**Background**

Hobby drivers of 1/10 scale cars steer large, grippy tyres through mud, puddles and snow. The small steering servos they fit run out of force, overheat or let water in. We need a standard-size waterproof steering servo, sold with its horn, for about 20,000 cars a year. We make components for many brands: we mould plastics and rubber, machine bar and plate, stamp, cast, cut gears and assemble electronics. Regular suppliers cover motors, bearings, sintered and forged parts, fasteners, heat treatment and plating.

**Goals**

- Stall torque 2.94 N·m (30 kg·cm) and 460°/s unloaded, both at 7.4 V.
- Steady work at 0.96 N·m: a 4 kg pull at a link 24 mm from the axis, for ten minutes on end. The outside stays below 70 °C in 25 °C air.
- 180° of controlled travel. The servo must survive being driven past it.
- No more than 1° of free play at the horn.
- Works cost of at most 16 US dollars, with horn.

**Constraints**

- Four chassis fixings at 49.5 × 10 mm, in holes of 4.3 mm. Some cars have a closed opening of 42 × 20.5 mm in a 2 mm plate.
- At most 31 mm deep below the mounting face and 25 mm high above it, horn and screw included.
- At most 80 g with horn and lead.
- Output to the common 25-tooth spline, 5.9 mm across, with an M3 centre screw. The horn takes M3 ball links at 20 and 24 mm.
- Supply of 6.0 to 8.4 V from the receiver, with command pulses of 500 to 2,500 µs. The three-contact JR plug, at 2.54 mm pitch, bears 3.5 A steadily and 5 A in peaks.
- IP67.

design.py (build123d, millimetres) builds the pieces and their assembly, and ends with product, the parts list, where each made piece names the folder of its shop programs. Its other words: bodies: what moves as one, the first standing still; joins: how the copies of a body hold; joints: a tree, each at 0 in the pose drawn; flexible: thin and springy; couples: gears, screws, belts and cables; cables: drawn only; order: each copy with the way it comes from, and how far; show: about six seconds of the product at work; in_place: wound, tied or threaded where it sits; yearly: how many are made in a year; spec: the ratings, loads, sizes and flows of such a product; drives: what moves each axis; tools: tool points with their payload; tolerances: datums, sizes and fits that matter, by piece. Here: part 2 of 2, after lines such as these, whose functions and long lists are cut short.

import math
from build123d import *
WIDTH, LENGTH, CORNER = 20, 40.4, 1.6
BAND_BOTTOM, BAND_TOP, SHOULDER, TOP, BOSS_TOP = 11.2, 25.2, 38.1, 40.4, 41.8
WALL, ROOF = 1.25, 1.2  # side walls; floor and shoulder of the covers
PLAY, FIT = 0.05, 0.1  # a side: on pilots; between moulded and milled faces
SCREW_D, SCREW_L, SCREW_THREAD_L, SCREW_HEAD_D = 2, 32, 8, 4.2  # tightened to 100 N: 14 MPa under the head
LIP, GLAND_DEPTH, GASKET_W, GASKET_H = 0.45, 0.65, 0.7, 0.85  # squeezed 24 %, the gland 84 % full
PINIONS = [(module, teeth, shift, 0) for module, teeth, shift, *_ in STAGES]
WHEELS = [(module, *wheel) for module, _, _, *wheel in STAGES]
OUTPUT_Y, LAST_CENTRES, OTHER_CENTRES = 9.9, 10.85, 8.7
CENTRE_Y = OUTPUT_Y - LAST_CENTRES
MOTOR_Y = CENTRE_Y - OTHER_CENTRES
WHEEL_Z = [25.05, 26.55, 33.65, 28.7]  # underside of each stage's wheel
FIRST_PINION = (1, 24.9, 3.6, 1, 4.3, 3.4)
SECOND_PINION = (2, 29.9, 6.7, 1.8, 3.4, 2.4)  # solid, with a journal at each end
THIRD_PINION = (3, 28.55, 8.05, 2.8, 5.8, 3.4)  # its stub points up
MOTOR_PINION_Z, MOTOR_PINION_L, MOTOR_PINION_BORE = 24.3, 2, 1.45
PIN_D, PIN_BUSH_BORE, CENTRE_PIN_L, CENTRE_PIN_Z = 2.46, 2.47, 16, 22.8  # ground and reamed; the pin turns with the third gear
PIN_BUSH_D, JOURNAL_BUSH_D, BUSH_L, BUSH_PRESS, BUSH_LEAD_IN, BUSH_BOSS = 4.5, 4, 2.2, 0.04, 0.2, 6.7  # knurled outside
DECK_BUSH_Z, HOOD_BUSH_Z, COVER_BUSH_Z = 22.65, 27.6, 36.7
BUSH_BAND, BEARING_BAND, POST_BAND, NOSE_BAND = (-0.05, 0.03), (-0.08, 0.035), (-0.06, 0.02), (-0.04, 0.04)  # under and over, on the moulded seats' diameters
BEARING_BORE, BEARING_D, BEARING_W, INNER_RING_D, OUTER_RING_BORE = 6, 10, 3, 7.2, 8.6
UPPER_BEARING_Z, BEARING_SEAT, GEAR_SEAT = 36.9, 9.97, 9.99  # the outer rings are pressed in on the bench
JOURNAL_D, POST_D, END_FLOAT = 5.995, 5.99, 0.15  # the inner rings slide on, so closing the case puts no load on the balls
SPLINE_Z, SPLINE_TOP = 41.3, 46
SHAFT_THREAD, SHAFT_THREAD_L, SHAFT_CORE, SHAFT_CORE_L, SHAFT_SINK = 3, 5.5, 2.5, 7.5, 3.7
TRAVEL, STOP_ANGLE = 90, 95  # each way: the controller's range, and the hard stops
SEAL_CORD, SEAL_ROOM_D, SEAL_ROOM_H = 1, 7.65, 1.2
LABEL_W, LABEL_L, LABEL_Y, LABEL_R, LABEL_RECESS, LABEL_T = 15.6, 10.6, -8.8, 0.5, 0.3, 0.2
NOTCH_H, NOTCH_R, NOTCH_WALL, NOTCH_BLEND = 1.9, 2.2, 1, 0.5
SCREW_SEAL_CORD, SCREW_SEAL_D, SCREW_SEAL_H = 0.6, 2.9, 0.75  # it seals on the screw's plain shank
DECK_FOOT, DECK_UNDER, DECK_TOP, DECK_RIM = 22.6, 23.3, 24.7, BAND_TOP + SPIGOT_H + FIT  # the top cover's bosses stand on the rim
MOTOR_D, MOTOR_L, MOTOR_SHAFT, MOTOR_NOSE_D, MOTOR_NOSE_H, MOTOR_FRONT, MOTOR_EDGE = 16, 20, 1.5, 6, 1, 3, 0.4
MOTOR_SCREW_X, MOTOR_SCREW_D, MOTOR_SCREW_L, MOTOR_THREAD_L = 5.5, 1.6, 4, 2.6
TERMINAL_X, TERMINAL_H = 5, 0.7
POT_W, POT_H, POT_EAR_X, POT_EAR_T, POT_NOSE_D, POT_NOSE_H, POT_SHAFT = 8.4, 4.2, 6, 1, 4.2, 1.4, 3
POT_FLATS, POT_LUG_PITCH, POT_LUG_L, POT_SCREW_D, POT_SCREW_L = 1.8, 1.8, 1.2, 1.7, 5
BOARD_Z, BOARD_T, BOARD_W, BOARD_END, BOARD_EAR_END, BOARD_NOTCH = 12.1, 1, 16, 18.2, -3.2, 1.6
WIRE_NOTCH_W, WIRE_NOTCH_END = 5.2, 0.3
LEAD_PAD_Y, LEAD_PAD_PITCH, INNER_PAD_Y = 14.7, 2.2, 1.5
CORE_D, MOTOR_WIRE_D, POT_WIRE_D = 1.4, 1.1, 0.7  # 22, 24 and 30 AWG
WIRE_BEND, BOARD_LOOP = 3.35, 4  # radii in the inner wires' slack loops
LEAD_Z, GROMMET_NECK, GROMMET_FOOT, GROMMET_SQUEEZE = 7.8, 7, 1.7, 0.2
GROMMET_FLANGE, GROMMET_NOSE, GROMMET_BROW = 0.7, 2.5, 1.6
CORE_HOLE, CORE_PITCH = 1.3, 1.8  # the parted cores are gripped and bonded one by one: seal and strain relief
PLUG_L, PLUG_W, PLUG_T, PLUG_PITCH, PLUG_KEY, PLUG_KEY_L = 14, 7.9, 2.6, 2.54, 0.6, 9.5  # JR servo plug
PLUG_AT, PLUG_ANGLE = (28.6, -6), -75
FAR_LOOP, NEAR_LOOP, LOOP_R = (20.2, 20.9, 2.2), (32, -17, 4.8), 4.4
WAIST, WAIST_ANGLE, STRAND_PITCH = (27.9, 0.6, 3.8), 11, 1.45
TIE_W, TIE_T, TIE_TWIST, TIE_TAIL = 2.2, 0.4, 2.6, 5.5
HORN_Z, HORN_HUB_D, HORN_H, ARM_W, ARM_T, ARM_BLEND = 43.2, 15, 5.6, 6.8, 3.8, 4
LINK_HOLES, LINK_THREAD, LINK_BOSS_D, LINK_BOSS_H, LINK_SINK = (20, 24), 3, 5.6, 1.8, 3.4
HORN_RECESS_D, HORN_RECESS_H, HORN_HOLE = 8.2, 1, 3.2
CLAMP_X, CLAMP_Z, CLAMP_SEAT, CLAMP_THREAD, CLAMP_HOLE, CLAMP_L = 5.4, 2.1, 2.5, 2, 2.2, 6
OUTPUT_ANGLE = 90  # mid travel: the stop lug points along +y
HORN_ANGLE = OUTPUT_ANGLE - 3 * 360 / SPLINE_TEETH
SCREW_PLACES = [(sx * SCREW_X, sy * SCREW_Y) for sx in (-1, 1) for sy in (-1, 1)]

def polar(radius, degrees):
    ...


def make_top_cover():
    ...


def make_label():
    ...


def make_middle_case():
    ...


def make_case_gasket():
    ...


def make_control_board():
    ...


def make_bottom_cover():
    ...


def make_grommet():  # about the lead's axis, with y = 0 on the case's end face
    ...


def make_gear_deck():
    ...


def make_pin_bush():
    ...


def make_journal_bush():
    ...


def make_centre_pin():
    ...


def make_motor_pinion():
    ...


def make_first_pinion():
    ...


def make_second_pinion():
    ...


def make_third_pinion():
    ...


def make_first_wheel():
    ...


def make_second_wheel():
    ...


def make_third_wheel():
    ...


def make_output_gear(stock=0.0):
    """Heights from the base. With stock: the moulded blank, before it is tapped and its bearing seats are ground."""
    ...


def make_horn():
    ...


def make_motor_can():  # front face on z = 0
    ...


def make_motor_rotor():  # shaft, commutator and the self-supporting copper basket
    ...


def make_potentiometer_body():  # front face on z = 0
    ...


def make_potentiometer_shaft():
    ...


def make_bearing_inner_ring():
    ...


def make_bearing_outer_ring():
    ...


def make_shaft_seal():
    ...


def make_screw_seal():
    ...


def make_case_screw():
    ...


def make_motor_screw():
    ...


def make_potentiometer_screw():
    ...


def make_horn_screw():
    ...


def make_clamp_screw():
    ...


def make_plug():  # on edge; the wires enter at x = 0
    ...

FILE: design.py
def make_twist_tie():  # two turns round the hank, which runs along y
    inside_w, inside_h = 5 * STRAND_PITCH + 0.5, 3 * CORE_D + 0.5
    with BuildPart() as tie:
        for y, more in ((0.1, 0), (TIE_W - 0.1, 0.3)):
            with BuildSketch(Plane.XZ.offset(-y)):
                RectangleRounded(inside_w + 2 * TIE_T + more, inside_h + 2 * TIE_T + more, 1.4)
                RectangleRounded(inside_w + more, inside_h + more, 1.4 - TIE_T, mode=Mode.SUBTRACT)
            extrude(amount=TIE_W)
        twist = Plane((inside_w / 2 - 0.2, 0.6, inside_h / 2 + 0.1), z_dir=(0.1, 0.25, 1))
        for k in range(7):  # the two ends, twisted half a turn
            with BuildSketch(twist.offset(k * TIE_TWIST / 6)):
                Ellipse(TIE_W / 2 + TIE_T / 2, 2 * TIE_T, rotation=30 * k)
        loft()
        with Locations(twist.offset(TIE_TWIST - TIE_T).origin):  # their tails
            for tail in (Rot(0, 0, 90) * Rot(-25, 0, 0), Rot(0, 25, -10) * Rot(0, 0, 180)):
                with Locations(tail):
                    Box(TIE_TAIL, TIE_W - TIE_T, TIE_T, align=(Align.MIN, Align.CENTER, Align.CENTER))
    return tie.part


def meshing(angle, stage, toward):
    """The angle of a stage's pinion, which lies in the direction toward from its wheel; that stands at angle."""
    return toward + 180 + 180 / PINIONS[stage][1] - (angle - toward) * ratio(stage)


def ratio(stage):
    return WHEELS[stage][1] / PINIONS[stage][1]


THIRD_ANGLE = meshing(OUTPUT_ANGLE, 3, -90)
SECOND_ANGLE = meshing(THIRD_ANGLE, 2, -90)
FIRST_ANGLE = meshing(SECOND_ANGLE, 1, 90)
MOTOR_ANGLE = meshing(FIRST_ANGLE, 0, -90)


def on_axis(y, z, angle=0):
    return Location((0, y, z), angle)


HORN_PLACE = on_axis(OUTPUT_Y, HORN_Z, HORN_ANGLE)
PLUG_PLACE = Location(PLUG_AT, PLUG_ANGLE)
WAIST_PLACE = Location(WAIST, WAIST_ANGLE)
FLIP = Rot(180, 0, 0)

if __name__ == "__main__":
    gasket, inner_ring, outer_ring = make_case_gasket(), make_bearing_inner_ring(), make_bearing_outer_ring()
    case_screw, screw_seal, pot_screw, clamp_screw = make_case_screw(), make_screw_seal(), make_potentiometer_screw(), make_clamp_screw()
    motor_screw, pin_bush, journal_bush = make_motor_screw(), make_pin_bush(), make_journal_bush()
    assembly = Compound(children=[
        Location() * make_bottom_cover(),  # Bottom cover-1
        Location() * make_middle_case(),  # Middle case-1
        Location() * make_top_cover(),  # Top cover-1
        Location() * make_gear_deck(),  # Gear deck-1
        on_axis(LABEL_Y, TOP - LABEL_RECESS) * make_label(),  # Label-1
        on_axis(0, BAND_BOTTOM - GLAND_DEPTH / 2) * gasket,  # Case gasket-1
        on_axis(0, BAND_TOP + GLAND_DEPTH / 2) * gasket,  # Case gasket-2
        on_axis(LENGTH / 2, LEAD_Z) * make_grommet(),  # Grommet-1
        on_axis(0, BOARD_Z) * make_control_board(),  # Control board-1
        on_axis(MOTOR_Y, DECK_FOOT) * make_motor_can(),  # Motor can-1
        on_axis(MOTOR_Y, DECK_FOOT) * make_motor_rotor(),  # Motor rotor-1
        on_axis(MOTOR_Y, MOTOR_PINION_Z, MOTOR_ANGLE) * make_motor_pinion(),  # Motor pinion-1
        *[Pos(x, MOTOR_Y, DECK_TOP) * motor_screw for x in (-MOTOR_SCREW_X, MOTOR_SCREW_X)],  # Motor screw
        on_axis(CENTRE_Y, WHEEL_Z[0], FIRST_ANGLE) * make_first_wheel(),  # First wheel-1
        on_axis(CENTRE_Y, FIRST_PINION[1], FIRST_ANGLE) * make_first_pinion(),  # First pinion-1
        on_axis(MOTOR_Y, WHEEL_Z[1], SECOND_ANGLE) * make_second_wheel(),  # Second wheel-1
        on_axis(MOTOR_Y, SECOND_PINION[1], SECOND_ANGLE) * make_second_pinion(),  # Second pinion-1
        on_axis(CENTRE_Y, WHEEL_Z[2], THIRD_ANGLE) * make_third_wheel(),  # Third wheel-1
        on_axis(CENTRE_Y, THIRD_PINION[1] + THIRD_PINION[2], THIRD_ANGLE) * FLIP * make_third_pinion(),  # Third pinion-1
        on_axis(OUTPUT_Y, 0, OUTPUT_ANGLE) * make_output_gear(),  # Output gear-1
        *[on_axis(OUTPUT_Y, z) * inner_ring for z in (WHEEL_Z[3], UPPER_BEARING_Z)],  # Bearing inner ring
        *[on_axis(OUTPUT_Y, z) * outer_ring for z in (WHEEL_Z[3], UPPER_BEARING_Z)],  # Bearing outer ring
        on_axis(OUTPUT_Y, UPPER_BEARING_Z + BEARING_W + SEAL_ROOM_H / 2) * make_shaft_seal(),  # Shaft O-ring-1
        on_axis(CENTRE_Y, DECK_BUSH_Z + BUSH_L) * FLIP * pin_bush,  # Pin bush-1
        on_axis(CENTRE_Y, COVER_BUSH_Z) * pin_bush,  # Pin bush-2
        on_axis(MOTOR_Y, HOOD_BUSH_Z + BUSH_L) * FLIP * journal_bush,  # Journal bush-1
        on_axis(MOTOR_Y, COVER_BUSH_Z) * journal_bush,  # Journal bush-2
        on_axis(CENTRE_Y, CENTRE_PIN_Z) * make_centre_pin(),  # Centre pin-1
        on_axis(OUTPUT_Y, DECK_UNDER) * make_potentiometer_body(),  # Potentiometer body-1
        on_axis(OUTPUT_Y, DECK_UNDER, OUTPUT_ANGLE) * make_potentiometer_shaft(),  # Potentiometer shaft-1
        *[Pos(x, OUTPUT_Y, DECK_UNDER - POT_H) * FLIP * pot_screw for x in (-POT_EAR_X, POT_EAR_X)],  # Potentiometer screw
        *[Pos(x, y, NOTCH_H) * FLIP * case_screw for x, y in SCREW_PLACES],  # Case screw
        *[Pos(x, y, NOTCH_H + SCREW_SEAL_H / 2) * screw_seal for x, y in SCREW_PLACES],  # Screw O-ring
        HORN_PLACE * make_horn(),  # Horn-1
        HORN_PLACE * Pos(0, 0, HORN_H - HORN_RECESS_H) * make_horn_screw(),  # Horn screw-1
        *[HORN_PLACE * Pos(side * CLAMP_X, -side * CLAMP_SEAT, CLAMP_Z) * Rot(side * 90, 0, 0) * clamp_screw for side in (-1, 1)],  # Clamp screw
        PLUG_PLACE * make_plug(),  # Plug-1
        WAIST_PLACE * make_twist_tie(),  # Twist tie-1
    ])


def loop(centre, turn, start, end):
    """Points round one end of the hank, on its inner (0) or outer (1) turn."""
    x, y, z = centre
    return [Vector(x, y, z) + Vector(polar(LOOP_R + turn * STRAND_PITCH, start + (end - start) * k / 6)) for k in range(7)]


def waist(strand, way):
    """Two points under the twist tie; the strands count from -2 on the servo's side to 2."""
    return [(WAIST_PLACE * Pos(strand * STRAND_PITCH, way * y)).position for y in (-2, 2)]


def side_bend(centre, radius, degrees):
    """y and z on a bend that lies in a plane along the case."""
    y, z = polar(radius, degrees)
    return centre[0] + y, centre[1] + z


def lead_core(core):
    """One core from the board to the plug: 1 is the signal, 0 the supply, -1 the ground."""
    bend = BOARD_Z - LEAD_Z
    inside = [(-core * (LEAD_PAD_PITCH + (CORE_PITCH - LEAD_PAD_PITCH) * k / 3), *side_bend((LEAD_PAD_Y + bend, BOARD_Z), bend, 180 + 30 * k)) for k in range(4)]
    flat = [*inside, *((-core * CORE_PITCH, LENGTH / 2 + y, LEAD_Z) for y in (GROMMET_FLANGE, GROMMET_NOSE))]
    twist = [Vector(middle) + core * CORE_D * Vector(across).normalized() for middle, across in (
        ((0.1, 25.9, 8.5), (-0.7, 0, 0.7)), ((1.6, 29, 9.5), (-0.1, -0.2, 1)), ((4.6, 30.8, 9.2), (0.2, -0.15, 1)))]
    on_edge = [(9.7, 30.6, 6.6), (16, 30.6, 3.9), (22.5, 30.3, 2.3), (26.8, 27.2, 2.2), (28.9, 21.5, 2.4), (29.6, 12, 3),
               *waist(2, -1), (34.2, -7.2, 4.5), *loop(NEAR_LOOP, 1, 24, -170), (25.6, -9.5, 4.5), *waist(-2, 1),
               (21.2, 8.8, 2.9), *loop(FAR_LOOP, 1, 212, 10), (27.2, 12, 3),
               *waist(1, -1), (32.85, -7.8, 4.5), *loop(NEAR_LOOP, 0, 24, -170), (27.05, -9.4, 4.5), *waist(-1, 1),
               (22.45, 9.6, 2.9), *loop(FAR_LOOP, 0, 212, 10), (25.75, 11.8, 3), *waist(0, -1)]
    plug = [(PLUG_PLACE * Pos(x, 0, PLUG_W / 2 + core * PLUG_PITCH)).position for x in (0, 2)]
    points = [*flat, *twist, *(Vector(p) + Vector(0, 0, core * CORE_D) for p in on_edge), *plug]
    return [["case", list(p)] for p in points]


def motor_wire(side):
    """From a terminal along the floor, round a slack loop and up into the board: 30 long."""
    low, loop_y = DECK_FOOT - MOTOR_L - MOTOR_WIRE_D / 2 - PLAY, INNER_PAD_Y + WIRE_BEND
    bend = (BOARD_Z - WIRE_BEND - low) / 2
    run = [(MOTOR_Y, low), (CENTRE_Y, low), *(side_bend((loop_y, low + bend), bend, a) for a in range(-90, 90, 30)),
           *(side_bend((loop_y, BOARD_Z), WIRE_BEND, a) for a in range(270, 179, -30))]
    return [["case", [side * TERMINAL_X, y, z]] for y, z in run]


def sensor_wire(lug):
    """From a lug down through the board's notch, round a slack loop and up into the board: 38 long."""
    high, down_y, loop_z = DECK_UNDER - POT_H + POT_EAR_T, WIRE_NOTCH_END - POT_WIRE_D - FIT, ROOF + POT_WIRE_D + WIRE_BEND
    run = [(OUTPUT_Y - POT_W / 2 - POT_LUG_L, high), *(side_bend((down_y + WIRE_BEND, high - WIRE_BEND), WIRE_BEND, a) for a in range(90, 181, 30)),
           (down_y, BOARD_Z + BOARD_T), (down_y, LEAD_Z), *(side_bend((down_y + WIRE_BEND, loop_z), WIRE_BEND, a) for a in range(180, 421, 30)),
           *(side_bend((INNER_PAD_Y + BOARD_LOOP, BOARD_Z), BOARD_LOOP, a) for a in (230, 205, 180))]
    return [["case", [lug * POT_LUG_PITCH, y, z]] for y, z in run]


def hinge(name, body, y, z, **more):
    return {"name": name, "type": "hinge", "on": "case", "moves": body, "at": [0, y, z], "axis": [0, 0, 1], **more}


def made(folder, material, finish, **more):
    return {"folder": folder, "material": material, "finish": finish, **more}


def thread(male, diameter, pitch, start, end):
    return {"male": male, "d": diameter, "pitch": pitch, "from": list(start), "to": list(end)}


def limits(band, *at):
    return {"at": list(at), "size": list(band)}


def copies(piece, count):
    return [f"{piece}-{k + 1}" for k in range(count)]


ABOVE, BELOW = [0, 0, 1], [0, 0, -1]
NYLON, GEAR_STEEL, PIN_STEEL = "PA6-GF30", "case-hardening steel 16MnCr5", "bearing steel 100Cr6"
BLACK, RED = "#24262a plastic", "#b8231d anodised"
MOTOR = "coreless DC motor 16 x 20, knurled shaft 1.5, two M1.6 in its face, 7.4 V, rated 5.2 mN m at 1.47 A, 20300 rpm free, stall 16.8 mN m at 4.85 A"
BEARING = "ball bearing MR106ZZ 6 x 10 x 3"
POTENTIOMETER = "servo potentiometer 5k linear, 220 deg, flatted shaft 3"
LINK_POINT = list((HORN_PLACE * Pos(-LINK_HOLES[1], 0, HORN_H)).position)
CLAMP_WAY = Vector(polar(1, HORN_ANGLE - 90))

product = {
    "name": "Waterproof standard servo, 30 kg cm",
    "yearly": 20000,
    "pieces": {
        "Top cover": made("top_cover", NYLON, BLACK),
        "Middle case": made("middle_case", "aluminium 6063-T6", RED),
        "Bottom cover": made("bottom_cover", NYLON, BLACK),
        "Gear deck": made("gear_deck", NYLON, BLACK),
        "Label": made("label", "PET", "#3a3d3e plastic"),
        "Case gasket": made("case_gasket", "silicone", "black rubber"),  # it lies 2 mm from the motor
        "Grommet": made("grommet", "rubber NBR", "black rubber"),
        "Control board": made("control_board", "FR4", "green plastic"),
        "Motor pinion": made("motor_pinion", "brass C360", "brass"),
        "First wheel": made("first_wheel", GEAR_STEEL, "steel"),
        "First pinion": made("first_pinion", GEAR_STEEL, "steel"),
        "Second wheel": made("second_wheel", GEAR_STEEL, "steel"),
        "Second pinion": made("second_pinion", GEAR_STEEL, "steel"),
        "Third wheel": made("third_wheel", GEAR_STEEL, "steel"),
        "Third pinion": made("third_pinion", GEAR_STEEL, "steel"),
        "Output gear": made("output_gear", GEAR_STEEL, "nickel", threads=[thread(False, SHAFT_THREAD, 0.5, (0, 0, SPLINE_TOP), (0, 0, SPLINE_TOP - SHAFT_THREAD_L))]),
        "Centre pin": made("centre_pin", PIN_STEEL, "ground steel"),
        "Journal bush": made("journal_bush", "brass C360", "brass"),
        "Pin bush": made("pin_bush", "brass C360", "brass"),
        "Horn": made("horn", "aluminium 6061-T6", RED),
        "Motor can": {"bought": MOTOR, "material": "steel", "finish": "nickel", "grams": 18.5,
                      "threads": [thread(False, MOTOR_SCREW_D, 0.35, (x, 0, 0), (x, 0, -MOTOR_THREAD_L)) for x in (-MOTOR_SCREW_X, MOTOR_SCREW_X)]},
        "Motor rotor": {"bought": MOTOR, "material": "copper", "finish": "copper", "grams": 1.5},
        "Potentiometer body": {"bought": POTENTIOMETER, "material": "PBT-GF30", "finish": "black plastic", "grams": 0.8},
        "Potentiometer shaft": {"bought": POTENTIOMETER, "material": "brass", "finish": "brass", "grams": 0.7},
        "Bearing inner ring": {"bought": BEARING, "material": "bearing steel 100Cr6", "finish": "steel", "grams": 0.25},
        "Bearing outer ring": {"bought": BEARING, "material": "bearing steel 100Cr6", "finish": "steel", "grams": 0.5},
        "Shaft O-ring": {"bought": f"ORING {BEARING_BORE}x{SEAL_CORD}", "material": "rubber NBR"},
        "Screw O-ring": {"bought": f"ORING {SCREW_D}x{SCREW_SEAL_CORD}", "material": "rubber NBR"},
        "Case screw": {"bought": f"thread-forming screw {SCREW_D}x{SCREW_L}, pan head {SCREW_HEAD_D}, cross recess, plain shank",
                       "material": "stainless steel 304", "finish": "blackened steel", "grams": 0.85,
                       "threads": [thread(True, SCREW_D, -0.9, (0, 0, SCREW_THREAD_L - SCREW_L), (0, 0, -SCREW_L))]},
        "Motor screw": {"bought": f"ISO7045 M{MOTOR_SCREW_D}x{MOTOR_SCREW_L}"},  # with a locking patch
        "Potentiometer screw": {"bought": f"TAPPING {POT_SCREW_D}x{POT_SCREW_L}"},
        "Horn screw": {"bought": "low pan head screw M3x6, cross recess, with locking patch", "material": "stainless steel 304", "finish": "stainless steel", "grams": 0.6,
                       "threads": [thread(True, SHAFT_THREAD, 0.5, (0, 0, 0), (0, 0, -6))]},
        "Clamp screw": {"bought": f"ISO4762 M{CLAMP_THREAD}x{CLAMP_L}", "material": "stainless steel 304", "finish": "stainless steel"},  # with a locking patch
        "Plug": {"bought": "JR servo plug, 3 gold crimp contacts at 2.54 mm, 8.4 V DC, 3.5 A steady, 5 A peak", "material": "PA6", "finish": "black plastic", "grams": 0.5},
        "Twist tie": {"bought": "twist tie 2.2 x 70, plastic-coated wire", "material": "PVC", "finish": "white plastic", "grams": 0.1, "flexible": True},
    },
    "tolerances": {  # the moulded seats of the gear train
        "Top cover": {"features": [
            limits(BUSH_BAND, 0, CENTRE_Y, COVER_BUSH_Z + BUSH_L / 2),
            limits(BUSH_BAND, 0, MOTOR_Y, COVER_BUSH_Z + BUSH_L / 2),
            limits(BEARING_BAND, 0, OUTPUT_Y, UPPER_BEARING_Z + BEARING_W / 2)]},
        "Gear deck": {"features": [
            limits(BUSH_BAND, 0, CENTRE_Y, DECK_BUSH_Z + BUSH_L / 2),
            limits(BUSH_BAND, 0, MOTOR_Y, HOOD_BUSH_Z + BUSH_L / 2),
            limits(NOSE_BAND, 0, MOTOR_Y, DECK_FOOT + MOTOR_NOSE_H / 2),
            limits(POST_BAND, POST_D / 2, OUTPUT_Y, WHEEL_Z[3] + BEARING_W / 2)]},
    },
    "bodies": {
        "case": ["Bottom cover-1", "Middle case-1", "Top cover-1"],
        "output": ["Output gear-1", "Bearing outer ring-1", "Bearing inner ring-2", "Potentiometer shaft-1", "Horn-1", "Horn screw-1", *copies("Clamp screw", 2)],
        "third gear": ["Third wheel-1", "Third pinion-1", "Centre pin-1"],
        "second gear": ["Second wheel-1", "Second pinion-1"],
        "first gear": ["First wheel-1", "First pinion-1"],
        "rotor": ["Motor rotor-1", "Motor pinion-1"],
    },
    "joins": [
        ["Label-1", "Top cover-1", "glue"],
        ["Motor can-1", "Middle case-1", "glue"],  # heat-conducting silicone: it carries heat, the two screws the torque
        ["Gear deck-1", "Middle case-1", "press"],  # on its crush ribs
        ["Motor pinion-1", "Motor rotor-1", "press"],
        *[[f"{gear} pinion-1", f"{gear} wheel-1", "press"] for gear in ("First", "Second", "Third")],
        ["Centre pin-1", "Third pinion-1", "glue"],  # retaining compound
        *[[f"{kind} bush-{k}", seat, "press"] for kind in ("Pin", "Journal") for k, seat in ((1, "Gear deck-1"), (2, "Top cover-1"))],
        ["Bearing outer ring-1", "Output gear-1", "press"],
        ["Bearing outer ring-2", "Top cover-1", "press"],
        ["Horn-1", "Output gear-1", "clamp"],
    ],
    "joints": [
        hinge("output", "output", OUTPUT_Y, UPPER_BEARING_Z, range=[-TRAVEL, TRAVEL]),
        hinge("third gear", "third gear", CENTRE_Y, WHEEL_Z[2]),
        hinge("second gear", "second gear", MOTOR_Y, WHEEL_Z[2]),
        hinge("first gear", "first gear", CENTRE_Y, WHEEL_Z[0]),  # it runs on the centre pin
        hinge("rotor", "rotor", MOTOR_Y, DECK_FOOT),
    ],
    "couples": [
        {"follows": "third gear", "drive": "output", "ratio": -ratio(3), "between": ["Third pinion-1", "Output gear-1"]},
        {"follows": "second gear", "drive": "third gear", "ratio": -ratio(2), "between": ["Second pinion-1", "Third wheel-1"]},
        {"follows": "first gear", "drive": "second gear", "ratio": -ratio(1), "between": ["First pinion-1", "Second wheel-1"]},
        {"follows": "rotor", "drive": "first gear", "ratio": -ratio(0), "between": ["Motor pinion-1", "First wheel-1"]},
    ],
    # At 7.4 V: 16.6 mN m x 252 x 0.73 = 3.05 N m at the current cap, for the 2.94 asked; 20300 rpm / 252 = 483 degrees a second before drag, for the 460 asked
    "drives": [{"joint": "output", "by": ["Motor can-1", "Motor rotor-1"], "rated": 0.96, "peak": 2.94, "speed": 460, "brake": False}],
    "tools": [{"on": "Horn-1", "at": LINK_POINT, "payload_kg": 4}],
    # Supply: 6.0 to 8.4 V from the receiver, by the plug's red and brown cores (22 AWG) to J1; at 7.4 V, 1.47 A in steady work; 4.8 A at stall, where U1 caps it.
    # Logic: 3.3 V, 10 mA, from the regulator U2 to the controller U1 and the potentiometer.
    # Command: pulses of 500 to 2500 microseconds on the orange core, by J1 and R5 to U1.
    # Motor: H-bridge Q1 to Q4 (12 A), by J2 and two wires. U1 drives each gate by a line of its own, at 40 kHz with 3 microseconds of dead time and slow decay:
    # between pulses, and to brake, both low sides are on. Q5 and Q6 return through their own leg's low gate line, so no state of U1 holds a leg shorted.
    # The follower pairs Q7 and Q8 switch the high sides' gates in under a microsecond.
    # The shunts R6 and R7 give U1 the motor's current.
    # Potentiometer: three wires to RV1, its wiper to U1's converter. Thermistor: R9, bedded against the motor's can.
    # Heat: holding 0.96 N m takes 1.1 A and 2 W, and the band settles near 60 C; lifting it takes 1.47 A and 3.5 W, for a quarter of an hour on end.
    # U1 allows 4.8 A for half a second, then holds 1.47 A, and folds that back above 70 C at R9. Its firmware is left out
    # There is no holding brake, fan or stop button: pulling the plug cuts the drive.
    "cables": [
        *[{"d": CORE_D, "finish": colour, "through": lead_core(core)} for core, colour in ((1, "#f59a28 plastic"), (0, "#d8322a plastic"), (-1, "#42292a plastic"))],
        *[{"d": MOTOR_WIRE_D, "finish": colour, "through": motor_wire(side)} for side, colour in ((-1, "red plastic"), (1, "black plastic"))],
        *[{"d": POT_WIRE_D, "finish": colour, "through": sensor_wire(lug)} for lug, colour in ((-1, "black plastic"), (0, "white plastic"), (1, "red plastic"))],
    ],
    "order": [
        *[{"group": f"{gear.lower()} gear", "steps": [{"put": [f"{gear} wheel-1"]}, {"put": [f"{gear} pinion-1"], "from": ABOVE, "travel": 8}]} for gear in ("First", "Second")],

        {"group": "third gear", "steps": [
            {"put": ["Third wheel-1"]},
            {"put": ["Third pinion-1"], "from": BELOW, "travel": 6},
            {"put": ["Centre pin-1"], "from": BELOW, "travel": 12}]},  # it cures in a jig that centres it and sets its height
        {"group": "motor", "steps": [
            {"put": ["Motor can-1", "Motor rotor-1"]},
            {"put": ["Motor pinion-1"], "from": ABOVE, "travel": 5}]},
        {"group": "deck", "steps": [  # motor and potentiometer come with their wires on
            {"put": ["Gear deck-1"]},
            {"put": ["Pin bush-1", "Journal bush-1"], "from": ABOVE, "travel": 10},
            {"put": ["Potentiometer body-1", "Potentiometer shaft-1"], "from": BELOW, "travel": 16},
            {"put": copies("Potentiometer screw", 2), "from": BELOW, "travel": 8},
            {"put": ["@first gear"], "from": [1, 0, 0], "travel": 18},  # a loose pin of the jig centres it until the third gear goes in
            {"put": ["@motor"], "from": BELOW, "travel": 10},
            {"put": copies("Motor screw", 2), "from": ABOVE, "travel": 10}]},
        {"group": "output", "steps": [
            {"put": ["Output gear-1"]},
            {"put": ["Bearing inner ring-1", "Bearing outer ring-1"], "from": BELOW, "travel": 6}]},
        {"group": "cover", "steps": [
            {"put": ["Top cover-1"]},
            {"put": ["Pin bush-2", "Journal bush-2"], "from": BELOW, "travel": 16},
            {"put": ["Shaft O-ring-1"], "from": BELOW, "travel": 18},  # in silicone grease, as all seals
            {"put": ["Bearing inner ring-2", "Bearing outer ring-2"], "from": BELOW, "travel": 18},  # pressed by the outer ring
            {"put": ["Label-1"], "from": ABOVE, "travel": 5}]},
        {"put": ["Middle case-1"]},
        {"put": ["Case gasket-2"], "from": ABOVE, "travel": 5},
        {"put": ["@deck"], "from": ABOVE, "travel": 26},
        # Teeth, bores, journals and thrust collars take 0.5 g of lithium grease with PTFE, NLGI 2, as each gear goes in.
        {"put": ["@second gear"], "from": ABOVE, "travel": 14},
        {"put": ["@output"], "from": ABOVE, "travel": 12},
        {"put": ["@third gear"], "from": ABOVE, "travel": 24},
        {"put": ["@cover"], "from": ABOVE, "travel": 24},
        {"put": ["Case gasket-1"], "from": BELOW, "travel": 12},
        # Turned over, the five wires stand 20 or more out of the open underside. They are soldered to the board there, as is the lead, which carries the grommet.
        # The board is varnished, and the wires fold into their slack loops.
        {"put": ["Control board-1"], "from": BELOW, "travel": 14},
        {"put": ["Grommet-1"], "from": BELOW, "travel": 10},
        {"put": ["Bottom cover-1"], "from": BELOW, "travel": 14},
        {"put": copies("Screw O-ring", 4), "from": BELOW, "travel": 5},
        {"put": copies("Case screw", 4), "from": BELOW, "travel": 36},
        {"put": ["Horn-1"], "from": ABOVE, "travel": 6},  # horn and screws are packed loose, and fitted at neutral by the user
        {"put": ["Horn screw-1"], "from": ABOVE, "travel": 10},
        {"put": ["Clamp screw-1"], "from": list(-CLAMP_WAY), "travel": 12},
        {"put": ["Clamp screw-2"], "from": list(CLAMP_WAY), "travel": 12},
        {"put": ["Plug-1"], "from": ABOVE, "travel": 10},  # it comes crimped to the lead, and is laid into the hank
        {"put": ["Twist tie-1"], "in_place": "tied"},
    ],
    "show": [
        {"move": {"output": 90}, "seconds": 1},
        {"move": {"output": -90}, "seconds": 1.6},
        {"move": {"output": 45}, "seconds": 1.2},
        {"move": {"output": -45}, "seconds": 1.2},
        {"move": {"output": 0}, "seconds": 1},
    ],
    "spec": {
        "grams": 68,
        "volts": 7.4,
        "watts": 10.9,  # taken in steady work, at 1.47 A
        "ip": 67,
        "loads": [{"joint": "output", "newton_metres": 2.94}],
        "mates": [["Horn-1", f"M{LINK_THREAD}"]],
    },
}
